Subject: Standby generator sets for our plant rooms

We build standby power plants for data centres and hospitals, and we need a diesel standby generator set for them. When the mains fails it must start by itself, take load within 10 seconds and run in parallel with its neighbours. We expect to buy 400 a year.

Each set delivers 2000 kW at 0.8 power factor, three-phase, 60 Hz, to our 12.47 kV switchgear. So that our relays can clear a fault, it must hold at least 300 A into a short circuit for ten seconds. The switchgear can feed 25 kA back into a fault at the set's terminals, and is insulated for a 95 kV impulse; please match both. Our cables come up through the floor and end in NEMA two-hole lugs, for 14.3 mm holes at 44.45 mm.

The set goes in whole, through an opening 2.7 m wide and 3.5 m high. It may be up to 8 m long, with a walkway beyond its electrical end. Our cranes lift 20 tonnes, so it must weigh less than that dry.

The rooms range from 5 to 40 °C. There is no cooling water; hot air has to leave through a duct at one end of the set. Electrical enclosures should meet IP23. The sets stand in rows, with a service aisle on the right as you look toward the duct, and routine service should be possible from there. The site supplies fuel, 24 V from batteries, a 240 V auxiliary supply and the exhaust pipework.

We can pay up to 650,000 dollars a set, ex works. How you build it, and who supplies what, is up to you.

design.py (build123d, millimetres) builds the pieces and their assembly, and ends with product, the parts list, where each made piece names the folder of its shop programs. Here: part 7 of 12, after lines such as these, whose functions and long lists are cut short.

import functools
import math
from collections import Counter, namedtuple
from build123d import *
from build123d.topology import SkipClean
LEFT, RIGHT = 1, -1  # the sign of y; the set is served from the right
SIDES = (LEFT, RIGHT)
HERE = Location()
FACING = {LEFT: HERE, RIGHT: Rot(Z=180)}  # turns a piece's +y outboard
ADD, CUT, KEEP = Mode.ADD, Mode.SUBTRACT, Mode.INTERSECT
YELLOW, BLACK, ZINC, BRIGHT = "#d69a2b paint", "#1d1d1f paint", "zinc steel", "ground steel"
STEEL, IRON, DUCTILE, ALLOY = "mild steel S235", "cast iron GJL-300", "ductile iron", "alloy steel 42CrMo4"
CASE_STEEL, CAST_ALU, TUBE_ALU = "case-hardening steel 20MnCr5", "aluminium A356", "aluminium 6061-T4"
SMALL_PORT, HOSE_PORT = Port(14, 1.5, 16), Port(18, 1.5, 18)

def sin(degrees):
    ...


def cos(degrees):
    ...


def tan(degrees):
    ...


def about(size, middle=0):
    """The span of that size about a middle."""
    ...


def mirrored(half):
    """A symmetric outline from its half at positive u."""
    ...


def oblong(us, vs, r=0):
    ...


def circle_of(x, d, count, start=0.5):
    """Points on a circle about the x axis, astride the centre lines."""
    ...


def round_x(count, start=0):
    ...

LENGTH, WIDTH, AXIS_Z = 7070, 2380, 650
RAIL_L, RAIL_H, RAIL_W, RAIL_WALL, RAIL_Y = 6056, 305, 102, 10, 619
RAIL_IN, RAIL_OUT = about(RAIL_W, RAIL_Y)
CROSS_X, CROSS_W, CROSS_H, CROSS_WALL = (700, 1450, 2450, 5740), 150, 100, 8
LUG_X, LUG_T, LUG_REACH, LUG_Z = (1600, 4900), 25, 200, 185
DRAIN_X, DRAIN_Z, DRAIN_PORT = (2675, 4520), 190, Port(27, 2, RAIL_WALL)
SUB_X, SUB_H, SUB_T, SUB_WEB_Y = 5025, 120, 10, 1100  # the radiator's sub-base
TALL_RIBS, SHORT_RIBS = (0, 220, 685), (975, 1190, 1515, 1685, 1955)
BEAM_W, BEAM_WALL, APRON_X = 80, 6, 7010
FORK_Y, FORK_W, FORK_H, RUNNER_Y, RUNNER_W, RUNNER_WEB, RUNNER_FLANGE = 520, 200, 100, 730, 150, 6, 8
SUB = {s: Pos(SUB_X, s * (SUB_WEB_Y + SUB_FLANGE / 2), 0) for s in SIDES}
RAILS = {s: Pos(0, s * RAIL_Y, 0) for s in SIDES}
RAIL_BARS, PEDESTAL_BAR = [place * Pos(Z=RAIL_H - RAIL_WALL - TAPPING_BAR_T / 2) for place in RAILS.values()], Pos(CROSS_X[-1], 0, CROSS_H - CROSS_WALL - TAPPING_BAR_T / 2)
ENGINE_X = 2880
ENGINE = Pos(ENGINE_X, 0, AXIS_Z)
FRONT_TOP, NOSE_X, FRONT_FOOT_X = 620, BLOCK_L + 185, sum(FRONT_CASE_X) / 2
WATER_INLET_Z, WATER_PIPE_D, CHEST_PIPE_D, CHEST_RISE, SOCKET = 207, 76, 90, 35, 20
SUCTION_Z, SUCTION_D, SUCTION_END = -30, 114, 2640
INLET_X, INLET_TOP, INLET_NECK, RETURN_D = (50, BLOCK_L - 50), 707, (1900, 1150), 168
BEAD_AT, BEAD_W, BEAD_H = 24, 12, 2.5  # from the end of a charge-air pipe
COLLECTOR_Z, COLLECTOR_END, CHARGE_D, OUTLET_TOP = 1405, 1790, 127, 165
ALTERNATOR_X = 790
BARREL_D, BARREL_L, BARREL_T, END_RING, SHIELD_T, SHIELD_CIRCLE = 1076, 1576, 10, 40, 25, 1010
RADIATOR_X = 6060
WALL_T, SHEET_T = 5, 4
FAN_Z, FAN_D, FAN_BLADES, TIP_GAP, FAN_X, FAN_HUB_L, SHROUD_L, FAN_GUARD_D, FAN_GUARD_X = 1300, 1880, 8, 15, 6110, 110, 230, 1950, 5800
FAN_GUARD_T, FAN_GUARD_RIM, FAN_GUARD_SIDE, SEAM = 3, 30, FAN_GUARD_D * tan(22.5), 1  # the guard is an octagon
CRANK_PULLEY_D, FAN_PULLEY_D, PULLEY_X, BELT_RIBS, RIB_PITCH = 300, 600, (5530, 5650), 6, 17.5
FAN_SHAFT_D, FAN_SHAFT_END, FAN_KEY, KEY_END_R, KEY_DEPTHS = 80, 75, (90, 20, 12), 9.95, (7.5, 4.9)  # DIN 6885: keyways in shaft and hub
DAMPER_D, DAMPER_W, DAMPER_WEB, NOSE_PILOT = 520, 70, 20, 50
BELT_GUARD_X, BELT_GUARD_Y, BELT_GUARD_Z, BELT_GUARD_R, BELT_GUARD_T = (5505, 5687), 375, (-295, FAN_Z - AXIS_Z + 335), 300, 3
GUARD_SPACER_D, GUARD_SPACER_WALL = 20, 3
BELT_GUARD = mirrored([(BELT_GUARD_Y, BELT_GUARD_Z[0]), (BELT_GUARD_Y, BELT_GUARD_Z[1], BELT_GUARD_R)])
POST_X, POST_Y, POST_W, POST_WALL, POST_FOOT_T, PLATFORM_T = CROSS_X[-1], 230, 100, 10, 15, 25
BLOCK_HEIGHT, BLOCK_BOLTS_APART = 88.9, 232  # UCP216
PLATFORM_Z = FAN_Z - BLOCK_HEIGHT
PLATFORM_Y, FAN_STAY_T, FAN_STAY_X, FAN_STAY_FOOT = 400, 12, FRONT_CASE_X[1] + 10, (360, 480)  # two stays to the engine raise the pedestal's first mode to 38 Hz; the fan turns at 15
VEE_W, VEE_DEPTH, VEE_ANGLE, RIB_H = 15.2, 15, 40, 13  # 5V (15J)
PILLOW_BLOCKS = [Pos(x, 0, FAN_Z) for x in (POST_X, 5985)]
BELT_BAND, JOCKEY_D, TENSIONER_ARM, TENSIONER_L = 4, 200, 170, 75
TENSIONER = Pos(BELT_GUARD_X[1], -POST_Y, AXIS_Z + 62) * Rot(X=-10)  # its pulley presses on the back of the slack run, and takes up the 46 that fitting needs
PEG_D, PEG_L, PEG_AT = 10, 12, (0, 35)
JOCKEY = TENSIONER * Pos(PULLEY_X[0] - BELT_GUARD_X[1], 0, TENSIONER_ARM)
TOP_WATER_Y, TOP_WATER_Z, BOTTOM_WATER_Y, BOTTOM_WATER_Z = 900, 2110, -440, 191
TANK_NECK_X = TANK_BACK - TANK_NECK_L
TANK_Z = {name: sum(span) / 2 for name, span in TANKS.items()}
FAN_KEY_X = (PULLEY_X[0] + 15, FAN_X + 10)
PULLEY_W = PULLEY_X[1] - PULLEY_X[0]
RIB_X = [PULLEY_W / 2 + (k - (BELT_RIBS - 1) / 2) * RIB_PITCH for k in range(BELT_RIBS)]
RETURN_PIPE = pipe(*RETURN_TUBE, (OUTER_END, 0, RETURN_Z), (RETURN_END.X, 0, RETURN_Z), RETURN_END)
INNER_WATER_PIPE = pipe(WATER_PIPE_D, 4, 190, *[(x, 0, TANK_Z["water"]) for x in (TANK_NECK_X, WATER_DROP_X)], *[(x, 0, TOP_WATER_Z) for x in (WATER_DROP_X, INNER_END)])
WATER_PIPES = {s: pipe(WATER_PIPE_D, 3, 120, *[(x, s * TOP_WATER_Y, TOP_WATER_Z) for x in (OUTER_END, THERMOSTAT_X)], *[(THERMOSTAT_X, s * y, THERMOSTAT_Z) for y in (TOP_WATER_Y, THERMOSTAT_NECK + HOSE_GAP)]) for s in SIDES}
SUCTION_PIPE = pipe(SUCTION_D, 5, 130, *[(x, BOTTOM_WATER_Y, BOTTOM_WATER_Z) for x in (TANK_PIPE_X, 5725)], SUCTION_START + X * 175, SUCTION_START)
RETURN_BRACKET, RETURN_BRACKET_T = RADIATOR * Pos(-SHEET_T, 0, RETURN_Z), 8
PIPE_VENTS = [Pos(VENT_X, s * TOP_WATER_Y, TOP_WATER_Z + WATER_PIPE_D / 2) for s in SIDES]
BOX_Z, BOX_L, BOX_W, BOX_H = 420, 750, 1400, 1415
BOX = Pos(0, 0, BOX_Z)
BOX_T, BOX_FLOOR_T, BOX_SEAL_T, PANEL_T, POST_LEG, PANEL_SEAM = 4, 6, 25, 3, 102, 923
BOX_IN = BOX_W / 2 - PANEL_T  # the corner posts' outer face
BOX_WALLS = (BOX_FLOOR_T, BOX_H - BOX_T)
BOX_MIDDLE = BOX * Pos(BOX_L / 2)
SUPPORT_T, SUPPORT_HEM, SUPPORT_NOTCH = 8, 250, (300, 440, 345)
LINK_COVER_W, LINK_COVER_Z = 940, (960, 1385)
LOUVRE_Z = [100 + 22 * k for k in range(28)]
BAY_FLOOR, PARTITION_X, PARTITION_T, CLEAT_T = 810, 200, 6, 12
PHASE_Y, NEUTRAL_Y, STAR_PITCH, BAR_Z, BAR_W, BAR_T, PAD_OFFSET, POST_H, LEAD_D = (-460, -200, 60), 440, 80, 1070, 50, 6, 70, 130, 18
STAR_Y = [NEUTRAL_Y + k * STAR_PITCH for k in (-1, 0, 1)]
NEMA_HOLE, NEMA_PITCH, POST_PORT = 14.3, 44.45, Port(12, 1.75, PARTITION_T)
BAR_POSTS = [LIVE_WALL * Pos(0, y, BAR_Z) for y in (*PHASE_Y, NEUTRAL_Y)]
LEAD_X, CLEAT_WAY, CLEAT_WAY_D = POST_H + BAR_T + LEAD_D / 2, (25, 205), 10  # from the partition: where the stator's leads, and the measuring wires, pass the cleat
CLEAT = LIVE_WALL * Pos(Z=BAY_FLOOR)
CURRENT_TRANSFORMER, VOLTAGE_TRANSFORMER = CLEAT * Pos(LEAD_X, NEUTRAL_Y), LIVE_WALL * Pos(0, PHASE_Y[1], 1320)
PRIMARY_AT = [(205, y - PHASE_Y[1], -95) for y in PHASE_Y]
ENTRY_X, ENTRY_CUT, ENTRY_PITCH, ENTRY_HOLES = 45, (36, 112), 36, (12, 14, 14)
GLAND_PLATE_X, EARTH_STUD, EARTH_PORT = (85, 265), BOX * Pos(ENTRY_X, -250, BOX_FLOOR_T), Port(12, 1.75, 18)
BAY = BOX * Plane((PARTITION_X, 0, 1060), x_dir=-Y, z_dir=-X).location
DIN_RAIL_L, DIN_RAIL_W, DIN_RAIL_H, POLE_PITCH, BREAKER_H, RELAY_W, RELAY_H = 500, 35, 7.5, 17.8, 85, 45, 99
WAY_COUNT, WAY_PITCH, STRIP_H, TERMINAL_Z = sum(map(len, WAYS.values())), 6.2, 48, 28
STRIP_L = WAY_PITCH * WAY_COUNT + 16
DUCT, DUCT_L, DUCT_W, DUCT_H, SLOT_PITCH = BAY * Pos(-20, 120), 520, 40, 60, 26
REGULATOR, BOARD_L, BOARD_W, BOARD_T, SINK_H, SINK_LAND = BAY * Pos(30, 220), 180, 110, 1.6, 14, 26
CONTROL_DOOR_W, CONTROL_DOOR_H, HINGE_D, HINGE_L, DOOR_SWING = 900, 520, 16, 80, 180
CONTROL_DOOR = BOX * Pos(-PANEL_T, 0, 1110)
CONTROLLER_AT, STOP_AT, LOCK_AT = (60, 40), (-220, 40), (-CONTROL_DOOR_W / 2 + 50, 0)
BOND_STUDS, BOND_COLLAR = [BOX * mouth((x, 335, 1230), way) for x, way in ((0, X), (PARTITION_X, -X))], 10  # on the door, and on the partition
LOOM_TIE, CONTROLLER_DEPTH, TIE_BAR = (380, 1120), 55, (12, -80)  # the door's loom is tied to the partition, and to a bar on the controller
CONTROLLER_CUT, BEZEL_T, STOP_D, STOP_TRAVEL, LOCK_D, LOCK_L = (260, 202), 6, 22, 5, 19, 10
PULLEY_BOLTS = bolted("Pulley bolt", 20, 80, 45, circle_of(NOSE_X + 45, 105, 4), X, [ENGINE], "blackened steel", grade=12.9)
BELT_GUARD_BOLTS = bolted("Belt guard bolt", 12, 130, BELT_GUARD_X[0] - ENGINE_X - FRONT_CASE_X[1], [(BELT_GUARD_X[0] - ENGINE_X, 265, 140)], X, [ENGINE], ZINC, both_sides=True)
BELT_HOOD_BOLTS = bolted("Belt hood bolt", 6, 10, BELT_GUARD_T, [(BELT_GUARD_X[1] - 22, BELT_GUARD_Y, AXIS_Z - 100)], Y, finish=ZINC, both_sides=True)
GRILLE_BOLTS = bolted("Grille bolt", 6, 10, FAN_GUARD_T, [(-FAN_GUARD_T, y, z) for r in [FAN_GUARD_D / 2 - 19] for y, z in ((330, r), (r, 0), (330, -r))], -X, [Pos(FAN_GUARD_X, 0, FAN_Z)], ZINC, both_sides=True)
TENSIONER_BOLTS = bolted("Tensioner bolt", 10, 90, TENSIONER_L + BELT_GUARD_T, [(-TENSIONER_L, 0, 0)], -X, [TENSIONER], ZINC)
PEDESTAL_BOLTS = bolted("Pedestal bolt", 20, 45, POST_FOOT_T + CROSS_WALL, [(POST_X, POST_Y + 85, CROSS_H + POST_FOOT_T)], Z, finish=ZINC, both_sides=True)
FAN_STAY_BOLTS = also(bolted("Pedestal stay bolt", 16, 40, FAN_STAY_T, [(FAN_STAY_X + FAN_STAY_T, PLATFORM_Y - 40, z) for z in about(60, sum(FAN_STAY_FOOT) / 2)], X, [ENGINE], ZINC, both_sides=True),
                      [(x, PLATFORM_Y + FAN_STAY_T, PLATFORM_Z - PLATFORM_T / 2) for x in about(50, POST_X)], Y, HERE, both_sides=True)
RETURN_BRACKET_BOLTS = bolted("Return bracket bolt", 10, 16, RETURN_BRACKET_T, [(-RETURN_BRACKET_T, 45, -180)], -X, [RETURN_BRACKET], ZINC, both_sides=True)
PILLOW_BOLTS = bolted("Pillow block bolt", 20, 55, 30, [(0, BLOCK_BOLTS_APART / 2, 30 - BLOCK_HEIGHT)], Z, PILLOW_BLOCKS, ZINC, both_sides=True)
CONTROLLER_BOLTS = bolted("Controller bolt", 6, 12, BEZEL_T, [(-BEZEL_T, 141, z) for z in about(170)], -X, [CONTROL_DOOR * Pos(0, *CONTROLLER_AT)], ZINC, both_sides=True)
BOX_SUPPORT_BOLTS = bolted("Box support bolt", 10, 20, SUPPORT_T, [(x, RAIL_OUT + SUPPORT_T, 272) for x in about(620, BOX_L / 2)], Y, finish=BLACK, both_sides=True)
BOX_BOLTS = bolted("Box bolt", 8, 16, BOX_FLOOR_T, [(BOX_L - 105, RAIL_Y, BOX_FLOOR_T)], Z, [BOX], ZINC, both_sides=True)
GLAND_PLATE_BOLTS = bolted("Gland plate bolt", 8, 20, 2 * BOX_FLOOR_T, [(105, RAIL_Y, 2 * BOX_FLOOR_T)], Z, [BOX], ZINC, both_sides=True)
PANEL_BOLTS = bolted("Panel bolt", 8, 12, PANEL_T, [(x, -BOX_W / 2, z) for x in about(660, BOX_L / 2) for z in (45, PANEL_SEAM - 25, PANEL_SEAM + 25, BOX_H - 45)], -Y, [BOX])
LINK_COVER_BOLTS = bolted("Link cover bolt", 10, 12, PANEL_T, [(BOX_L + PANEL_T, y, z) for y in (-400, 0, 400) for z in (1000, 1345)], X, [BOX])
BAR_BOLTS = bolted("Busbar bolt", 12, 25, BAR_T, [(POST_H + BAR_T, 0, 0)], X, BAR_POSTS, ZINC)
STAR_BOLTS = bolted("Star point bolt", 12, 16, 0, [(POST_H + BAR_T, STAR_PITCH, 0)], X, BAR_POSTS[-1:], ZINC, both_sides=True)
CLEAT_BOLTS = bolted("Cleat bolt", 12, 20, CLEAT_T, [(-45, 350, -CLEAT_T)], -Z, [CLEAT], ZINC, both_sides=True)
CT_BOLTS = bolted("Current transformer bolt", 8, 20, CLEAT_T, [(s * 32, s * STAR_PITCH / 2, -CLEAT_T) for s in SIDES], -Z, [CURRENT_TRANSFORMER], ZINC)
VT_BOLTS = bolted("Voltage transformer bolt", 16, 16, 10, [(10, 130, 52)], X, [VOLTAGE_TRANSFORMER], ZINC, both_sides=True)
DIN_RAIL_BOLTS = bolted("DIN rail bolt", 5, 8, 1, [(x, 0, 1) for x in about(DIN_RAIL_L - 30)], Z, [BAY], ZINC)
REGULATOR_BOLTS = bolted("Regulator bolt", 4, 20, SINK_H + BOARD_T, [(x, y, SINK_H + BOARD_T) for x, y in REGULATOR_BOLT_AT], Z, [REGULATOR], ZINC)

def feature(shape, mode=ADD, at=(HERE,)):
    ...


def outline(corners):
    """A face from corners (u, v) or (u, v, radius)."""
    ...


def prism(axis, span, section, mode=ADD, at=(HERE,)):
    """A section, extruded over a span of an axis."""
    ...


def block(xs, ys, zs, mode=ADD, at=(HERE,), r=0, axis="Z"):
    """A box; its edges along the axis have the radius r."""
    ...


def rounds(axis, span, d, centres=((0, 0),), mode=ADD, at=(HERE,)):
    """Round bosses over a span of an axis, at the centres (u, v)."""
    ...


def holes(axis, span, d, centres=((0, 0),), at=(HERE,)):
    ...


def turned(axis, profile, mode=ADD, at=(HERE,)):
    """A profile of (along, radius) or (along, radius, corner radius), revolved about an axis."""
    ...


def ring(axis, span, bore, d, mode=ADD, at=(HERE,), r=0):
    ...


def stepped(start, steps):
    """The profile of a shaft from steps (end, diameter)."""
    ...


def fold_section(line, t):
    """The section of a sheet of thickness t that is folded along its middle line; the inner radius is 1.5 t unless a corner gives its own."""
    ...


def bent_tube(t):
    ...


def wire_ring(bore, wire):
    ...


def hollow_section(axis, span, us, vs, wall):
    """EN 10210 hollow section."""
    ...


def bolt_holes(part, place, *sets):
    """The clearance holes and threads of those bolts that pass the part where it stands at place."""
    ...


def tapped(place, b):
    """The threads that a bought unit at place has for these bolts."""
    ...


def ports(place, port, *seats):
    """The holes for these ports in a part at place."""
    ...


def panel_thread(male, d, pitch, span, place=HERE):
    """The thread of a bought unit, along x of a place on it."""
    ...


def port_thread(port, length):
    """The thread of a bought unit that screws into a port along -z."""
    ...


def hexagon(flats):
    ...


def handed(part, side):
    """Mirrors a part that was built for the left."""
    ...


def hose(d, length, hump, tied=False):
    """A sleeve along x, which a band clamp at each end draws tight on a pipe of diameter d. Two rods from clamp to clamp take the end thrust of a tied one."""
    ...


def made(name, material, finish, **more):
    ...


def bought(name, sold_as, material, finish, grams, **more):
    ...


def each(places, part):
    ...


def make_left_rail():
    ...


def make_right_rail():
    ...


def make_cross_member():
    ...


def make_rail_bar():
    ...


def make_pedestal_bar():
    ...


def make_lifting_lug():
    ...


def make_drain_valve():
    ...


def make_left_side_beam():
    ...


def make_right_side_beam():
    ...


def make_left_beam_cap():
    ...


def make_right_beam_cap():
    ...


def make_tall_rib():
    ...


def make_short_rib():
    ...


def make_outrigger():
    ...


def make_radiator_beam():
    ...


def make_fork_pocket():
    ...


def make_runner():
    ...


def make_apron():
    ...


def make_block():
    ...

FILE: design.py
@made("Return pipe", STEEL, BLACK)
def make_return_pipe():
    return bent_tube(RETURN_PIPE)

@made("Charge bead", STEEL, BLACK)
def make_charge_bead():
    """A wire ring, welded round a pipe's end; the hose's clamp bears behind it."""
    return wire_ring(CHARGE_D, BEAD_H)


@made("Return bead", STEEL, BLACK)
def make_return_bead():
    return wire_ring(RETURN_D, BEAD_H)


@made("Return pipe bracket", STEEL, BLACK)
def make_return_pipe_bracket():
    """It reaches under the hose, from the fan wall to a saddle on the pipe."""
    half = RETURN_BRACKET_T / 2
    with BuildPart() as part:
        prism("Y", about(140), fold_section([(-half, -205), (-half, -135), (-260, -135), (-260, -55)], RETURN_BRACKET_T))
        holes("X", (-300, -200), RETURN_D)
        bolt_holes(part, RETURN_BRACKET, RETURN_BRACKET_BOLTS)
    return part.part


@made("Inner water pipe", TUBE_ALU, BLACK)
def make_inner_water_pipe():
    with BuildPart() as part:
        add(bent_tube(INNER_WATER_PIPE))
        ports(Pos(TANK_NECK_X, TOP_WATER_Y, TANK_Z["water"]), SMALL_PORT, PIPE_VENTS[0])
    return part.part


@made("Left water pipe", STEEL, BLACK)
def make_left_water_pipe():
    return bent_tube(WATER_PIPES[LEFT])


@made("Right water pipe", STEEL, BLACK)
def make_right_water_pipe():
    return bent_tube(WATER_PIPES[RIGHT])


@made("Suction pipe", "stainless steel 304", YELLOW)
def make_suction_pipe():
    return bent_tube(SUCTION_PIPE)


@bought("Charge hose", "silicone hump hose 127 x 170 with two T-bolt band clamps M8 and two tie rods M10", "silicone", "#c8562a rubber", 1300)
def make_charge_hose():
    return hose(CHARGE_D, 170, 16, tied=True)


@bought("Riser hose", "silicone hose 127 x 140 with two T-bolt band clamps M8", "silicone", "#c8562a rubber", 620)
def make_riser_hose():
    return hose(CHARGE_D, 140, 3)


@bought("Return hose", "silicone hump hose 168 x 140 with two T-bolt band clamps M8 and two tie rods M10", "silicone", "black rubber", 1400)
def make_return_hose():
    return hose(RETURN_D, 140, 10, tied=True)


@bought("Water hose", "coolant hose 76 x 110 with two band clamps", "rubber EPDM", "black rubber", 320)
def make_water_hose():
    return hose(WATER_PIPE_D, 110, 3)


@bought("Suction hose", "coolant hose 114 x 110 with two band clamps", "rubber EPDM", YELLOW, 450)
def make_suction_hose():
    return hose(SUCTION_D, 110, 3)


# ---- Fan, drive and guards
@made("Fan shroud", STEEL, BLACK)
def make_fan_shroud():
    with BuildPart() as part:
        ring("X", (0, SHROUD_L), FAN_D + 2 * TIP_GAP, FAN_D + 2 * (TIP_GAP + FAN_GUARD_T))
    return part.part


def half_octagon(flats, r):
    return [(flats / 2 / cos(22.5) * cos(a), flats / 2 / cos(22.5) * sin(a), r) for a in (-67.5, -22.5, 22.5, 67.5)]


@made("Fan guard drum", STEEL, BLACK)
def make_fan_guard_drum():
    """One strip with its seam at the bottom; each side has a rim for the grilles."""
    t, fold, r = FAN_GUARD_T, 2.5 * FAN_GUARD_T + 2, (FAN_GUARD_D - FAN_GUARD_T) / 2
    with BuildPart() as part:
        prism("X", (fold, RADIATOR_X - SHEET_T - FAN_GUARD_X), fold_section(mirrored([(SEAM / 2, -r), *half_octagon(2 * r, 1.5 * t)]), t))
        prism("Y", about(FAN_GUARD_SIDE - 2 * FAN_GUARD_RIM), fold_section([(fold, r), (t / 2, r), (t / 2, FAN_GUARD_D / 2 - FAN_GUARD_RIM)], t), at=round_x(8))
        block((0, fold), about(SEAM), (-FAN_GUARD_D, 0), CUT)
        bolt_holes(part, Pos(FAN_GUARD_X, 0, FAN_Z), GRILLE_BOLTS)
    return part.part


@made("Fan grille", STEEL, BLACK)
def make_fan_grille():
    """One half; its slots of 20 x 65 stop a hand at the thumb, 270 from the blades."""
    r, inner, span, slots = FAN_GUARD_D / 2, FAN_GUARD_D / 2 - FAN_GUARD_RIM, about(FAN_GUARD_T), []
    for z in range(-910, 911, 26):
        reach = min(inner, round(inner * math.sqrt(2)) - abs(z) - 10)
        for start in range(15, int(inner), 72):
            end = min(reach, start + 65)
            if end - start > 30 and (start > 160 or not -140 < z < 80):
                slots.append(outline(oblong((start, end), about(20, z))).outer_wire())
    with BuildPart() as part:
        prism("X", span, Face(outline([(0, -r), *half_octagon(FAN_GUARD_D, 8), (0, r)]).outer_wire(), slots))
        holes("X", span, FAN_SHAFT_D + 12)
        block(span, about(316), (-BLOCK_HEIGHT - PLATFORM_T - 3, -BLOCK_HEIGHT + 3), CUT)
        bolt_holes(part, Pos(FAN_GUARD_X - FAN_GUARD_T / 2, 0, FAN_Z), GRILLE_BOLTS)
    return part.part


def keyway(span):
    """The bore and keyway of a hub on the fan shaft."""
    holes("X", span, FAN_SHAFT_END)
    block(span, about(FAN_KEY[1]), (0, FAN_SHAFT_END / 2 + KEY_DEPTHS[1]), CUT)


@bought("Fan", "axial blower fan wheel 1880, eight blades, bore 75, 45 m3/s at 900 rpm", "aluminium 5052-H32", BLACK, 76000)
def make_fan():
    sections = [Pos(FAN_HUB_L / 2, 0, r) * Rot(Z=pitch) * outline(oblong(about(thick), about(chord))) for r, chord, thick, pitch in ((200, 160, 16, 36), (420, 330, 10, 30), (FAN_D / 2, 260, 6, 18))]
    with BuildPart() as part:
        feature(loft(sections, ruled=True, mode=Mode.PRIVATE), at=round_x(FAN_BLADES))
        rounds("X", about(400), FAN_D, mode=KEEP)
        rounds("X", (0, FAN_HUB_L), 520)
        ring("X", (15, FAN_HUB_L), 160, 380, CUT)
        keyway((0, FAN_HUB_L))
    return part.part


@made("Fan shaft", "steel C45", BRIGHT)
def make_fan_shaft():
    """Pulley and fan are pressed onto its ends, up to the shoulders."""
    shoulder = FAN_X - PULLEY_X[0]
    with BuildPart() as part:
        turned("X", stepped(0, [(PULLEY_W, FAN_SHAFT_END + 0.08), (shoulder, FAN_SHAFT_D + 0.02), (shoulder + FAN_HUB_L, FAN_SHAFT_END + 0.08)]))
        ends = part.edges().group_by(Axis.X)
        chamfer(ends[0] + ends[-1], 2)
        block((0, FAN_KEY[0]), about(FAN_KEY[1]), (FAN_SHAFT_END / 2 - KEY_DEPTHS[0], FAN_SHAFT_D), CUT, [Pos(x - PULLEY_X[0]) for x in FAN_KEY_X], r=KEY_END_R)
    return part.part


@bought("Fan key", "parallel key DIN 6885 A 20 x 12 x 90", "steel C45", BRIGHT, 160)
def make_fan_key():
    with BuildPart() as part:
        block((0, FAN_KEY[0]), about(FAN_KEY[1]), (0, FAN_KEY[2]), r=KEY_END_R)
    return part.part


PILLOW_BLOCK = "greased pillow block unit for an 80 shaft, UCP216 sizes, 72.7 kN"


@bought("Pillow block", PILLOW_BLOCK, "cast iron", BLACK, 7740)
def make_pillow_block():
    with BuildPart() as part:
        block(about(78), about(292), (-BLOCK_HEIGHT, 30 - BLOCK_HEIGHT), r=23)
        prism("X", about(56), mirrored([(94, -BLOCK_HEIGHT), (86, 86, 84)]))
        turned("X", stepped(-40, [(-16, 98.1), (16, 125.1), (40, 98.1)]), CUT)
        bolt_holes(part, PILLOW_BLOCKS[0], PILLOW_BOLTS)
    return part.part


@bought("Pillow block ring", PILLOW_BLOCK, "bearing steel 100Cr6", BRIGHT, 1260)
def make_pillow_block_ring():
    with BuildPart() as part:
        turned("X", stepped(-33.3, [(-15.9, 98), (15.9, 125), (49.3, 98)]))
        holes("X", about(100), FAN_SHAFT_D)
    return part.part


def vee(x, r, depth=VEE_DEPTH):
    """The section of a 5V groove, down to this depth."""
    floor = VEE_W / 2 - depth * tan(VEE_ANGLE / 2)
    return [(x - VEE_W / 2, r), (x - floor, r - depth), (x + floor, r - depth), (x + VEE_W / 2, r)]


def grooved_rim(d):
    return [(0, d / 2), *[p for x in RIB_X for p in vee(x, d / 2)], (PULLEY_W, d / 2)]


def fan_pulley_web():
    """The cast recesses on both sides of the web, and its six windows."""
    middle, floor = PULLEY_W / 2, PULLEY_W / 2 - 10
    turned("X", [(-10, 72), (floor, 75, 8), (floor, 269, 8), (-10, 272)], CUT, [HERE, Pos(PULLEY_W) * FACING[RIGHT]])
    turned("X", [(floor - 1, 0), (floor - 1, 55.5), (middle, 55), (middle + 11, 55.5), (middle + 11, 0)], CUT, [Pos(p) for p in circle_of(0, 345, 6)])


@made("Fan pulley", IRON, BLACK)
def make_fan_pulley():
    with BuildPart() as part:
        turned("X", [(0, 0), *grooved_rim(FAN_PULLEY_D), (PULLEY_W, 0)])
        fan_pulley_web()
        keyway((0, PULLEY_W))
    return part.part


def crank_pulley_section():
    """Its spigot centres it, and the damper, in the crankshaft's nose."""
    r, back, pilot = CRANK_PULLEY_D / 2, ENGINE_X + NOSE_X + DAMPER_WEB - PULLEY_X[0], NOSE_PILOT / 2 - 0.02
    tip, seat = back - DAMPER_WEB - 12, back - DAMPER_WEB + PULLEY_BOLTS.grip
    return [(tip, 0), (tip, pilot, -2), (back, pilot), (back, 100), (-10, 100), (0, r - 20), *grooved_rim(CRANK_PULLEY_D), (PULLEY_W, r - 30), (20, r - 32, -6), (10, 80, -4), (seat, 80), (seat, 0)]


@made("Crank pulley", DUCTILE, BLACK)
def make_crank_pulley():
    with BuildPart() as part:
        turned("X", crank_pulley_section())
        bolt_holes(part, Pos(PULLEY_X[0], 0, AXIS_Z), PULLEY_BOLTS)
    return part.part


@bought("Damper", "viscous torsional damper 520 x 70", STEEL, YELLOW, 82000)
def make_damper():
    with BuildPart() as part:
        turned("X", [(0, NOSE_PILOT / 2), (0, DAMPER_D / 2, -4), (DAMPER_W, DAMPER_D / 2, -4), (DAMPER_W, 140), (DAMPER_WEB, 130), (DAMPER_WEB, NOSE_PILOT / 2)])
        bolt_holes(part, ENGINE * Pos(NOSE_X), PULLEY_BOLTS)
    return part.part


def belt_loop(grow):
    """The outline round both pulleys, so far outside their rims, and past the jockey pulley, which counts as a negative radius."""
    _, y, z = JOCKEY.position
    wheels = [(Vector(0, 0), CRANK_PULLEY_D / 2 + grow), (Vector(0, FAN_Z - AXIS_Z), FAN_PULLEY_D / 2 + grow), (Vector(y, z - AXIS_Z), grow - BELT_BAND - JOCKEY_D / 2)]
    runs = []
    for (start, r0), (end, r1) in zip(wheels, wheels[1:] + wheels[:1]):
        out = (end - start).normalized().rotate(Axis.Z, -math.degrees(math.acos((r0 - r1) / (end - start).length)))
        runs.append(Edge.make_line(start + out * r0, end + out * r1))
    wraps = [Edge.make_three_point_arc(runs[k - 1] @ 1, centre + (runs[k - 1] % 1 - runs[k] % 0).normalized() * abs(r), runs[k] @ 0) for k, (centre, r) in enumerate(wheels)]
    return Wire(wraps + runs)


@bought("Fan belt", "banded V-belt 6 x 5V1100, 2794 long", "rubber CR", "black rubber", 3300)
def make_fan_belt():
    with BuildPart() as part:
        prism("X", about(BELT_RIBS * RIB_PITCH, PULLEY_W / 2), Face(belt_loop(BELT_BAND), [belt_loop(0)]))
        prism("X", [x for x, _ in vee(0, 0, RIB_H)[1:3]], Face(belt_loop(1), [belt_loop(-RIB_H)]), at=[Pos(x) for x in RIB_X])
    return part.part


BELT_TENSIONER = "spring-loaded belt tensioner, arm 170, flat pulley 200 x 120 on ball bearings, 1200 N"


@bought("Tensioner", BELT_TENSIONER, DUCTILE, BLACK, 7500)
def make_tensioner():
    """A peg keeps its case from turning under the spring."""
    with BuildPart() as part:
        turned("X", [(-TENSIONER_L, 0), (-TENSIONER_L, 55, -5), (0, 55), (0, 0)])
        rounds("X", (0, PEG_L), PEG_D - 0.2, [PEG_AT])
        block((-29, -9), about(70), (0, TENSIONER_ARM + 35), r=30, axis="X")
        turned("X", stepped(0, [(10, 60), (PULLEY_W, 40), (PULLEY_W + 10, 60)]), at=[TENSIONER.inverse() * JOCKEY])
        bolt_holes(part, TENSIONER, TENSIONER_BOLTS)
    return part.part


@bought("Jockey pulley", BELT_TENSIONER, STEEL, ZINC, 7000)
def make_jockey_pulley():
    with BuildPart() as part:
        turned("X", [(0, 30.1), (0, JOCKEY_D / 2, -2), (PULLEY_W - 0.2, JOCKEY_D / 2, -2), (PULLEY_W - 0.2, 20.03), (10.2, 20.03), (10.2, 30.1)])
        ring("X", about(PULLEY_W - 8), 90, JOCKEY_D - 12, CUT, [HERE, Pos(PULLEY_W)])
    return part.part


@made("Pedestal foot", STEEL, BLACK)
def make_pedestal_foot():
    with BuildPart() as part:
        block(about(CROSS_W - 20), about(2 * POST_Y + 230), (0, POST_FOOT_T), r=10)
        bolt_holes(part, Pos(POST_X, 0, CROSS_H), PEDESTAL_BOLTS)
    return part.part


@made("Pedestal post", STEEL, BLACK)
def make_pedestal_post():
    """The right one's holes take the tensioner; the left one's are its vents."""
    place = Pos(POST_X, -POST_Y, CROSS_H + POST_FOOT_T)
    with BuildPart() as part:
        hollow_section("Z", (0, PLATFORM_Z - PLATFORM_T - CROSS_H - POST_FOOT_T), about(POST_W), about(POST_W), POST_WALL)
        holes("X", (0, 2 * PEG_L), PEG_D, [PEG_AT], [place.inverse() * TENSIONER])
        bolt_holes(part, place, TENSIONER_BOLTS)
    return part.part


@made("Fan platform", STEEL, BLACK)
def make_fan_platform():
    back, wide, front = -POST_W / 2, PLATFORM_Y, PILLOW_BLOCKS[1].position.X - POST_X + 50
    with BuildPart() as part:
        prism("Z", (-PLATFORM_T, 0), [(back, -wide), (-back, -wide), (-back, -155), (front, -155, 15), (front, 155, 15), (-back, 155), (-back, wide), (back, wide)])
        bolt_holes(part, Pos(POST_X, 0, PLATFORM_Z), PILLOW_BOLTS, FAN_STAY_BOLTS)
    return part.part


def pedestal_stay(side):
    """Its web is bolted to the platform's end, and its foot to the front housing."""
    half, (low, high), (back, front), top = FAN_STAY_T / 2, FAN_STAY_FOOT, about(POST_W, POST_X - ENGINE_X), PLATFORM_Z - AXIS_Z + 12
    knee, web = FAN_STAY_X + 60, PLATFORM_Y + half
    with BuildPart() as part:
        prism("Z", (low, top), fold_section([(FAN_STAY_X + half, PLATFORM_Y - 70), (FAN_STAY_X + half, web), (front, web)], FAN_STAY_T))
        prism("Y", (0, 2 * web), [(FAN_STAY_X, low), (knee, low), (front, top - 52), (front, top), (back, top), (knee, high), (FAN_STAY_X, high)], KEEP)
        handed(part, side)
        bolt_holes(part, ENGINE, FAN_STAY_BOLTS)
    return part.part


@made("Left pedestal stay", STEEL, BLACK)
def make_left_pedestal_stay():
    return pedestal_stay(LEFT)


@made("Right pedestal stay", STEEL, BLACK)
def make_right_pedestal_stay():
    return pedestal_stay(RIGHT)


@made("Belt guard band", STEEL, BLACK)
def make_belt_guard_band():
    """A hood, which lifts off for work on the belt."""
    t, y = BELT_GUARD_T, BELT_GUARD_Y - BELT_GUARD_T / 2
    with BuildPart() as part:
        prism("X", (2, BELT_GUARD_X[1] - BELT_GUARD_X[0] + t), fold_section(mirrored([(y, BELT_GUARD_Z[0]), (y, BELT_GUARD_Z[1] - t / 2, BELT_GUARD_R - t)]), t))
        bolt_holes(part, Pos(BELT_GUARD_X[0], 0, AXIS_Z), BELT_HOOD_BOLTS)
    return part.part


@made("Belt guard front", STEEL, BLACK)
def make_belt_guard_front():
    """Its foot is folded into the guard's floor, and a flange on each side takes the hood."""
    t, (floor, top), y = BELT_GUARD_T, BELT_GUARD_Z, BELT_GUARD_Y - 1.5 * BELT_GUARD_T
    back, place = BELT_GUARD_X[0] + 2 - BELT_GUARD_X[1], Pos(BELT_GUARD_X[1], 0, AXIS_Z)
    with BuildPart() as part:
        prism("Y", about(2 * y - 6 * t), fold_section([(back, floor + t / 2), (t / 2, floor + t / 2), (t / 2, top - t)], t))
        prism("X", (back, t), mirrored([(y - 3 * t, floor), (y - 3 * t, top - t, BELT_GUARD_R - t)]), KEEP)
        prism("Z", (floor + 40, top - BELT_GUARD_R - 40), fold_section([(-35, -y), (t / 2, -y), (t / 2, y), (-35, y)], t))
        holes("X", (0, t), FAN_SHAFT_D + 12, [(0, FAN_Z - AXIS_Z)])
        holes("X", (0, t), PEG_D + 1, [PEG_AT], [place.inverse() * TENSIONER])
        bolt_holes(part, place, BELT_HOOD_BOLTS, TENSIONER_BOLTS)
    return part.part


@made("Belt guard back", STEEL, BLACK)
def make_belt_guard_back():
    with BuildPart() as part:
        prism("X", (-BELT_GUARD_T, 0), BELT_GUARD)
        holes("X", (-BELT_GUARD_T, 0), 220)
        bolt_holes(part, Pos(BELT_GUARD_X[0], 0, AXIS_Z), BELT_GUARD_BOLTS)
    return part.part


@made("Damper guard", STEEL, YELLOW)
def make_damper_guard():
    with BuildPart() as part:
        ring("X", (0, BELT_GUARD_BOLTS.grip - BELT_GUARD_T), DAMPER_D + 44, DAMPER_D + 44 + 2 * BELT_GUARD_T)
    return part.part


@made("Guard spacer", STEEL, BLACK)
def make_guard_spacer():
    """The belt guard's bolt clamps through it onto the front housing."""
    with BuildPart() as part:
        ring("Z", (-BELT_GUARD_BOLTS.grip, -BELT_GUARD_T), GUARD_SPACER_D - 2 * GUARD_SPACER_WALL, GUARD_SPACER_D)
    return part.part


# ---- Terminal box
@made("Box support", STEEL, BLACK)
def make_box_support():
    y, z = RAIL_OUT + SUPPORT_T / 2, BOX_Z - SUPPORT_T / 2
    narrow, wide, sill = SUPPORT_NOTCH
    with BuildPart() as part:
        prism("X", about(BOX_L), fold_section([(y, SUPPORT_HEM), (y, z), (RAIL_IN + 20, z)], SUPPORT_T))
        prism("Y", (RAIL_IN, BOX_W), mirrored([(narrow / 2, sill, 10), (wide / 2, BOX_Z - 22), (wide / 2, BOX_Z)]), CUT)
        bolt_holes(part, Pos(BOX_L / 2), BOX_SUPPORT_BOLTS, BOX_BOLTS, GLAND_PLATE_BOLTS)
    return part.part


def entry_cut(z):
    block(about(ENTRY_CUT[0], ENTRY_X), about(ENTRY_CUT[1]), (z, z + BOX_FLOOR_T), CUT, r=3)


@made("Box floor", STEEL, YELLOW)
def make_box_floor():
    span = (0, BOX_FLOOR_T)
    with BuildPart() as part:
        block((0, BOX_L), about(BOX_W), span, r=6)
        block((BOX_L, ALTERNATOR_X - SHIELD_T - 2), about(960), span)  # it reaches to the rear shield
        block((GLAND_PLATE_X[0] + 30, GLAND_PLATE_X[1] - 20), about(2 * RAIL_IN - 20), span, CUT, r=30)  # all the site's power cables pass one opening
        entry_cut(0)
        ports(BOX, EARTH_PORT, EARTH_STUD)
        bolt_holes(part, BOX, BOX_BOLTS, GLAND_PLATE_BOLTS)
    return part.part


@made("Gland plate", "aluminium 5052-H32", "aluminium")
def make_gland_plate():
    """The installer drills it for the glands of his cables"""
    with BuildPart() as part:
        block(GLAND_PLATE_X, about(2 * RAIL_Y + 50), (0, BOX_FLOOR_T), r=8)
        bolt_holes(part, BOX * Pos(Z=BOX_FLOOR_T), GLAND_PLATE_BOLTS)
    return part.part


@bought("Cable entry", "snap-in cable entry with strain relief, cut-out 36 x 112", "rubber EPDM", "black rubber", 90)
def make_cable_entry():
    width, length = ENTRY_CUT
    with BuildPart() as part:
        for span, lip in (((-3, 0), 0.7), ((0, BOX_FLOOR_T), 0), ((BOX_FLOOR_T, BOX_FLOOR_T + 6), 7)):
            block(about(width + 2 * lip), about(length + 2 * lip), span, r=3 + lip)
        for k, d in enumerate(ENTRY_HOLES):
            holes("Z", about(40), d, [(0, (1 - k) * ENTRY_PITCH)])
    return part.part


@bought("Earth stud", "earthing stud M12 with collar and nut", "brass CW617N", "brass", 80, threads=port_thread(EARTH_PORT, 12))
def make_earth_stud():
    with BuildPart() as part:
        rounds("Z", (-12, 36), EARTH_PORT.d)
        prism("Z", (0, 10), hexagon(24), at=[HERE, Pos(Z=18)])
    return part.part


@bought("Bonding stud", "weld-on earthing stud M6 with collar and nut", STEEL, "copper", 16)
def make_bonding_stud():
    with BuildPart() as part:
        turned("Z", stepped(0, [(BOND_COLLAR, 14), (BOND_COLLAR + 12, 6)]))
        prism("Z", (BOND_COLLAR + 2, BOND_COLLAR + 7), hexagon(10))
    return part.part


@made("Box roof", STEEL, YELLOW)
def make_box_roof():
    with BuildPart() as part:
        block((-10, BOX_L + 15), about(BOX_W), (0, BOX_T), r=6)
    return part.part


@made("Right box post", STEEL, YELLOW)
def make_right_box_post():
    x, y = BOX_L - BOX_T / 2, BOX_T / 2 - BOX_IN
    with BuildPart() as part:
        prism("Z", BOX_WALLS, fold_section([(x, POST_LEG - BOX_IN), (x, y), (x - 70, y)], BOX_T))
        bolt_holes(part, BOX, PANEL_BOLTS)
    return part.part


@made("Box front wall", STEEL, YELLOW)
def make_box_front_wall():
    span = (-BOX_T, 0)
    with BuildPart() as part:
        block(span, about(2 * (BOX_IN - POST_LEG)), BOX_WALLS)
        holes("X", span, BARREL_D - 6, [(0, AXIS_Z - BOX_Z)])
        block(span, about(LINK_COVER_W - 80), (LINK_COVER_Z[0] + 65, LINK_COVER_Z[1] - 65), CUT, r=20, axis="X")
        bolt_holes(part, BOX * Pos(BOX_L), LINK_COVER_BOLTS)
    return part.part


@made("Box rear wall", STEEL, YELLOW)
def make_box_rear_wall():
    """One sheet is folded round the rear and the left, and forms three of the corners"""
    span, half = (0, BOX_T), BOX_T / 2
    left, right = BOX_W / 2 - half, half - BOX_IN
    with BuildPart() as part:
        prism("Z", BOX_WALLS, fold_section([(half + 70, right), (half, right), (half, left), (BOX_L - half, left), (BOX_L - half, BOX_IN - POST_LEG)], BOX_T))
        block(span, about(CONTROL_DOOR_W - 50), about(CONTROL_DOOR_H - 50, CONTROL_DOOR.position.Z - BOX_Z), CUT, r=10, axis="X")
        block(span, about(320), about(11), CUT, [Pos(0, y, z) for y in (-350, 0, 350) for z in LOUVRE_Z])
        bolt_holes(part, BOX, PANEL_BOLTS)
    return part.part


def side_panel(span):
    with BuildPart() as part:
        block(about(BOX_L - 4), (-BOX_W / 2, -BOX_IN), span, r=3, axis="Y")
        bolt_holes(part, BOX_MIDDLE, PANEL_BOLTS)
    return part.part


@made("Lower side panel", STEEL, YELLOW)
def make_lower_side_panel():
    return side_panel((BOX_WALLS[0] + 1, PANEL_SEAM - 1.5))


@made("Upper side panel", STEEL, YELLOW)
def make_upper_side_panel():
    return side_panel((PANEL_SEAM + 1.5, BOX_WALLS[1] - 1))


@made("Link cover", STEEL, YELLOW)
def make_link_cover():
    with BuildPart() as part:
        block((0, PANEL_T), about(LINK_COVER_W), LINK_COVER_Z, r=40, axis="X")
        bolt_holes(part, BOX * Pos(BOX_L), LINK_COVER_BOLTS)
    return part.part


@bought("Box seal", "self-adhesive sponge rubber strip 25 x 25, 2200 long", "rubber EPDM", "black rubber", 700)
def make_box_seal():
    with BuildPart() as part:
        ring("X", (0, BOX_SEAL_T), BARREL_D, BARREL_D + 2 * BOX_SEAL_T)
        split(bisect_by=Plane.XY.offset(BOX_Z - AXIS_Z))
    return part.part


@made("Partition", STEEL, YELLOW)
def make_partition():
    """Floor and back of the control bay"""
    x, z, ends = PARTITION_X + PARTITION_T / 2, BAY_FLOOR + PARTITION_T / 2, (BOX_T - BOX_IN + 0.5, BOX_W / 2 - BOX_T - 0.5)
    with BuildPart() as part:
        prism("Y", ends, fold_section([(BOX_T, z), (x, z), (x, BOX_WALLS[1])], PARTITION_T))
        prism("Z", about(PARTITION_T, z), [(0, -12), (12, 0), (0, 12)], CUT, [Pos(BOX_T, y) for y in ends])
        entry_cut(BAY_FLOOR)
        holes("X", about(PARTITION_T, x), 6, [(y, LOOM_TIE[1]) for y in about(18, LOOM_TIE[0])])
        holes("X", about(PARTITION_T, x), POST_PORT.d, [(y, BAR_Z) for y in (*PHASE_Y, NEUTRAL_Y)])
        bolt_holes(part, BOX, CLEAT_BOLTS, VT_BOLTS, DIN_RAIL_BOLTS, REGULATOR_BOLTS)
    return part.part


# ---- Terminal box: the high-voltage side
@bought("Post insulator", "ribbed epoxy post insulator 15 kV, 130 high, stud and insert M12", "cast epoxy", "#7a2e1c plastic", 900,
        threads=panel_thread(True, 12, 1.75, (0, -PARTITION_T)) + panel_thread(False, 12, 1.75, (POST_H, POST_H - 22)))
def make_post_insulator():
    with BuildPart() as part:
        turned("X", stepped(-POST_PORT.depth, [(0, POST_PORT.d), (POST_H, 56)]))
        turned("X", [(-7, 20), (-2, 43), (2, 43), (7, 20)], at=[Pos(25 + 20 * k) for k in range(5)])
        bolt_holes(part, BAR_POSTS[0], BAR_BOLTS)
    return part.part


def busbar(reach, post):
    """The stator's lugs lie along its arm; its leg is a NEMA two-hole pad for the site's cable."""
    span, leg, foot, half = (0, BAR_T), -reach - PAD_OFFSET, -125, BAR_W / 2
    with BuildPart() as part:
        prism("X", span, [(reach + half, half, 15), (leg - half, half, 15), (leg - half, foot, 10), (leg + half, foot, 10), (leg + half, -half, 10), (reach + half, -half, 15)])
        holes("X", span, NEMA_HOLE, [(leg, foot + 18 + k * NEMA_PITCH) for k in (0, 1)])
        bolt_holes(part, post * Pos(POST_H), BAR_BOLTS, STAR_BOLTS)
    return part.part


@made("Busbar", "copper ETP", "tin")
def make_busbar():
    return busbar(0, BAR_POSTS[0])


@made("Neutral bar", "copper ETP", "tin")
def make_neutral_bar():
    return busbar(STAR_PITCH, BAR_POSTS[-1])


@made("Lead cleat", "GPO-3 laminate", "#a3271f plastic")
def make_lead_cleat():
    """It braces the stator's leads and the site's cables against the forces of a fault."""
    span = (-CLEAT_T, 0)
    with BuildPart() as part:
        block((-75, LEAD_X + 55), about(1180), span, r=15)
        holes("Z", span, LEAD_D, [(LEAD_X, y) for y in (*PHASE_Y, *STAR_Y)])
        holes("Z", span, CLEAT_WAY_D, [CLEAT_WAY])
        holes("Z", span, 50, [(LEAD_X, y - PAD_OFFSET) for y in (*PHASE_Y, STAR_Y[0])])
        bolt_holes(part, CLEAT, CLEAT_BOLTS, CT_BOLTS)
    return part.part


@bought("Current transformer", "three-phase window current transformer 150/5 A, class 0.5, for insulated star-point leads", "cast epoxy", "black plastic", 4500, threads=tapped(CURRENT_TRANSFORMER, CT_BOLTS))
def make_current_transformer():
    with BuildPart() as part:
        block(about(90), about(3 * STAR_PITCH), (0, 60), r=20)
        block((-60, 0), about(50), (15, 45), r=3)  # terminals
        holes("Z", (0, 60), 36, [(0, y - NEUTRAL_Y) for y in STAR_Y])
        bolt_holes(part, CURRENT_TRANSFORMER, CT_BOLTS)
    return part.part


@bought("Voltage transformer", "three-phase cast-resin voltage transformer 12470/120 V 150 VA, with primary and secondary fuses", "cast epoxy", "#7a2e1c plastic", 48000)
def make_voltage_transformer():
    with BuildPart() as part:
        block((0, VT_BOLTS.grip), (-340, 430), about(150), r=10, axis="X")
        block((0, 45), about(44, CLEAT_WAY[1] - PHASE_Y[1]), (-75, 0), r=3)  # secondary terminals
        for x, y, z in PRIMARY_AT:
            prism("Y", about(140, y), [(0, -70), (170, -70), (240, -70, 20), (240, -10, 20), (170, 70, 30), (0, 70)])
            rounds("Z", (z, 0), 40, [(x, y)])  # fuse and primary terminal
        bolt_holes(part, VOLTAGE_TRANSFORMER, VT_BOLTS)
    return part.part


# ---- Control bay
@bought("DIN rail", "DIN rail 35 x 7.5, 500 long", "galvanised steel DX51D", ZINC, 175)
def make_din_rail():
    with BuildPart() as part:
        prism("X", about(DIN_RAIL_L), mirrored([(13.5, 0), (13.5, DIN_RAIL_H - 1), (DIN_RAIL_W / 2, DIN_RAIL_H - 1), (DIN_RAIL_W / 2, DIN_RAIL_H), (12.5, DIN_RAIL_H), (12.5, 1)]))
        bolt_holes(part, BAY, DIN_RAIL_BOLTS)
    return part.part


def rail_device(width, height, shoulder, nose, depth):
    """A case with a DIN foot; its depths count from the rail's face."""
    block(about(width), about(height), (2, DIN_RAIL_H + shoulder))
    block(about(width), about(nose), (2, DIN_RAIL_H + depth))
    prism("X", about(width), mirrored([(17.6, 2), (16.4, 5.5), (16.4, DIN_RAIL_H - 1.2), (17.6, DIN_RAIL_H - 1.2), (17.6, DIN_RAIL_H)]), CUT)


def breaker():
    with BuildPart() as part:
        rail_device(2 * POLE_PITCH, BREAKER_H, 44, 45, 68)
        block(about(2 * POLE_PITCH - 6), (2, 10), (70, 85), r=2, axis="X")  # toggle
        holes("Z", (46, 60), 7, [(x, y) for x in about(POLE_PITCH) for y in about(BREAKER_H - 18)])
    return part.part


@bought("Jacket heater breaker", "miniature circuit breaker, two poles, curve C, 32 A 400 V", "PA6-GF30 V0", "light grey plastic", 240)
def make_jacket_heater_breaker():
    return breaker()


@bought("Space heater breaker", "miniature circuit breaker, two poles, curve C, 6 A 400 V", "PA6-GF30 V0", "light grey plastic", 240)
def make_space_heater_breaker():
    return breaker()


@bought("Control breaker", "miniature circuit breaker, two poles, curve C, 13 A 60 V DC", "PA6-GF30 V0", "light grey plastic", 240)
def make_control_breaker():
    return breaker()


@bought("Stop relay", "two-channel emergency stop relay 24 V, contacts 10 A", "PA6-GF30 V0", "yellow plastic", 300)
def make_stop_relay():
    with BuildPart() as part:
        rail_device(RELAY_W, RELAY_H, 50, 60, 85)
    return part.part


@bought("Terminal strip", f"rail terminal strip, {WAY_COUNT} twin ways 6 mm2 41 A, with bridges, earth terminals and end stops", "PA6-GF30 V0", "grey plastic", 520)
def make_terminal_strip():
    with BuildPart() as part:
        rail_device(STRIP_L, STRIP_H, 31.5, 33, 42)
        holes("Z", (44, 50), 4, [((k - (WAY_COUNT - 1) / 2) * WAY_PITCH, y) for k in range(WAY_COUNT) for y in about(20)])
    return part.part


@bought("Wiring duct", "self-adhesive slotted wiring duct 40 x 60 with cover", "PVC", "grey plastic", 260)
def make_wiring_duct():
    """Its fingers are broken out where wires leave."""
    with BuildPart() as part:
        block(about(DUCT_L), about(DUCT_W), (0, DUCT_H))
        block(about(DUCT_L), about(DUCT_W - 4), (2, DUCT_H - 2), CUT)
        block(about(22), about(DUCT_W), (8, DUCT_H - 4), CUT, [Pos(SLOT_PITCH * k) for k in range(-9, 10)])
    return part.part


SINK = [(-BOARD_W / 2 - 4, 0), (BOARD_W / 2 + 24, 0), *[(BOARD_W / 2 + y - step, z) for y in (24, 16, 8) for step, z in ((0, 30), (3, 30), (3, 4), (8, 4))], (BOARD_W / 2, SINK_H),
        (BOARD_W / 2 - SINK_LAND, SINK_H), (BOARD_W / 2 - SINK_LAND, 4), (2 - BOARD_W / 2, 4), (2 - BOARD_W / 2, SINK_H), (-BOARD_W / 2 - 0.3, SINK_H),
        (-BOARD_W / 2 - 0.3, SINK_H + 2), (2 - BOARD_W / 2, SINK_H + 2), (2 - BOARD_W / 2, SINK_H + 4), (-BOARD_W / 2 - 4, SINK_H + 4)]


@made("Regulator sink", "aluminium 6063-T6", "aluminium")
def make_regulator_sink():
    """A groove takes the board's lower edge; its upper edge, with the power parts, lies on the land beside the fins."""
    with BuildPart() as part:
        prism("X", about(BOARD_L), SINK)
        bolt_holes(part, REGULATOR, REGULATOR_BOLTS)
    return part.part


@made("Regulator board", "FR4", "green plastic")
def make_regulator_board():
    with BuildPart() as part:
        block(about(BOARD_L), about(BOARD_W), (0, BOARD_T))
        bolt_holes(part, REGULATOR * Pos(Z=SINK_H), REGULATOR_BOLTS)
    return part.part

# ---- Control door
@made("Control door", STEEL, YELLOW)
def make_control_door():
    span = (0, PANEL_T)
    with BuildPart() as part:
        block(span, about(CONTROL_DOOR_W), about(CONTROL_DOOR_H), r=8, axis="X")
        block(span, *map(about, CONTROLLER_CUT, CONTROLLER_AT), CUT)
        holes("X", span, STOP_D + 0.5, [STOP_AT])  # 22 mm device
        holes("X", span, LOCK_D + 0.2, [LOCK_AT])
        bolt_holes(part, CONTROL_DOOR, CONTROLLER_BOLTS)
    return part.part


HINGE = "lift-off weld-on hinge 16 x 80 with a welding leaf"


@bought("Hinge pin half", HINGE, STEEL, YELLOW, 75)
def make_hinge_pin_half():
    with BuildPart() as part:
        turned("Z", [(-HINGE_L / 2, 0), (-HINGE_L / 2, HINGE_D / 2, -4), (0, HINGE_D / 2), (0, 4.5), (29, 4.5, -1), (29, 0)])
        block((HINGE_D / 2 - 4, HINGE_D / 2), (-4, 26), (-HINGE_L / 2, -2))  # welding leaf
    return part.part


@bought("Hinge socket half", HINGE, STEEL, YELLOW, 45)
def make_hinge_socket_half():
    with BuildPart() as part:
        turned("Z", [(HINGE_L / 2, 0), (HINGE_L / 2, HINGE_D / 2, -4), (0, HINGE_D / 2), (0, 4.6), (30, 4.6), (30, 0)])
        block((0, HINGE_D / 2 - PANEL_T), (-HINGE_D, -6), (2, HINGE_L / 2 - 6))  # welding leaf
    return part.part


@bought("Controller", "paralleling generator set controller with 10 inch screen, cut-out 260 x 202, 24 V 15 W", "PC-ABS V0", "dark grey plastic", 1600)
def make_controller():
    width, height = CONTROLLER_CUT
    with BuildPart() as part:
        block((-BEZEL_T, 0), about(width + 44), about(height + 14), r=4, axis="X")
        block((0, CONTROLLER_DEPTH), about(width - 1), about(height - 1))
        prism("Z", about(8, TIE_BAR[1]), fold_section([(0, -125), (TIE_BAR[0] - 1, -125), (TIE_BAR[0] - 1, 125), (0, 125)], 2), at=[Pos(CONTROLLER_DEPTH)])
        block((-BEZEL_T, 1 - BEZEL_T), about(223), about(125, 22), CUT)
        rounds("X", (-BEZEL_T - 2, -BEZEL_T), 18, [(40 * k, -72) for k in range(-2, 3)])
        bolt_holes(part, CONTROL_DOOR * Pos(0, *CONTROLLER_AT), CONTROLLER_BOLTS)
    return part.part


def panel_nut(d, flats, height):
    with BuildPart() as part:
        with BuildSketch(Plane.YZ):
            RegularPolygon(flats / 2, 6, major_radius=False)
            Circle(d / 2, mode=CUT)
        extrude(amount=height)
    return part.part


STOP_BUTTON = "mushroom emergency stop switch M22 for a 3 mm panel, twist release, 2 NC, 24 V 10 A"


@bought("Stop button", STOP_BUTTON, "PA6", "yellow plastic", 30, threads=panel_thread(True, STOP_D, 1.5, (0, 13)))
def make_stop_button():
    with BuildPart() as part:
        turned("X", stepped(-11, [(0, 29.5), (13, STOP_D), (47, STOP_D - 3)]))
        holes("X", (-11, -8 + STOP_TRAVEL), 18.2)
    return part.part


@bought("Stop button head", STOP_BUTTON, "PA6", "red plastic", 15)
def make_stop_button_head():
    with BuildPart() as part:
        turned("X", [(-39, 0), (-39, 20, 9), (-20, 20), (-20, 9), (-8, 9), (-8, 0)])
    return part.part


@bought("Stop button nut", STOP_BUTTON, "PA6", "grey plastic", 2, threads=panel_thread(False, STOP_D, 1.5, (0, 6)))
def make_stop_button_nut():
    return panel_nut(STOP_D, 27, 6)


KEY_LOCK = "quarter-turn key lock M19 for a 3 mm door, cranked cam 35"


@bought("Lock", KEY_LOCK, "zinc", "chrome", 18, threads=panel_thread(True, LOCK_D, 1, (0, LOCK_L)))
def make_lock():
    with BuildPart() as part:
        turned("X", stepped(-4, [(0, 24), (LOCK_L, LOCK_D)]))
        holes("X", (-4, LOCK_L), 13)
    return part.part


@bought("Lock nut", KEY_LOCK, STEEL, ZINC, 3, threads=panel_thread(False, LOCK_D, 1, (0, 3)))
def make_lock_nut():
    return panel_nut(LOCK_D, 22, 3)


@bought("Lock plug", KEY_LOCK, "zinc", "chrome", 20)
def make_lock_plug():
    with BuildPart() as part:
        turned("X", stepped(-6, [(-4, 16), (LOCK_L, 12.9)]))
        block((LOCK_L, LOCK_L + 2), about(8), about(8))
        block((-28, -6), about(2.5), about(20), r=1)  # key
    return part.part


@bought("Lock cam", KEY_LOCK, STEEL, ZINC, 12)
def make_lock_cam():
    root, tip = LOCK_L + 1, PANEL_T + BOX_T + 1
    with BuildPart() as part:
        prism("Z", about(18), fold_section([(root, 9), (root, -14), (tip, -21), (tip, -35)], 2))
        block(about(2, root), about(8), about(8), CUT)
    return part.part


if __name__ == "__main__":
    assembly = Compound(children=[
        RAILS[LEFT] * make_left_rail(),  # Left rail-1
        RAILS[RIGHT] * make_right_rail(),  # Right rail-1
        *[Pos(x) * make_cross_member() for x in CROSS_X],  # Cross member
        *each(RAIL_BARS, make_rail_bar()),  # Rail bar
        PEDESTAL_BAR * make_pedestal_bar(),  # Pedestal bar-1
        *[Pos(x, s * RAIL_OUT, LUG_Z) * FACING[s] * make_lifting_lug() for s in SIDES for x in LUG_X],  # Lifting lug
        *[Pos(x, -RAIL_OUT, DRAIN_Z) * FACING[RIGHT] * make_drain_valve() for x in DRAIN_X],  # Drain valve
        SUB[LEFT] * make_left_side_beam(),  # Left side beam-1
        SUB[RIGHT] * make_right_side_beam(),  # Right side beam-1
        SUB[LEFT] * make_left_beam_cap(),  # Left beam cap-1
        SUB[RIGHT] * make_right_beam_cap(),  # Right beam cap-1
        *[SUB[s] * Pos(x + SUB_T / 2, s * SUB_T / 2) * FACING[s] * make_tall_rib() for s in SIDES for x in TALL_RIBS],  # Tall rib
        *[SUB[s] * Pos(x + SUB_T / 2, s * SUB_T / 2) * FACING[s] * make_short_rib() for s in SIDES for x in SHORT_RIBS],  # Short rib
        *[Pos(SUB_X, s * (RAIL_OUT + SUB_WEB_Y) / 2) * make_outrigger() for s in SIDES],  # Outrigger
        Pos(RAIL_L) * make_radiator_beam(),  # Radiator beam-1
        *[Pos(RAIL_L + BEAM_W, s * FORK_Y) * make_fork_pocket() for s in SIDES],  # Fork pocket
        *[Pos(RAIL_L + BEAM_W, s * RUNNER_Y) * make_runner() for s in SIDES],  # Runner
        Pos(APRON_X) * make_apron(),  # Apron-1
        ENGINE * make_block(),  # Block-1
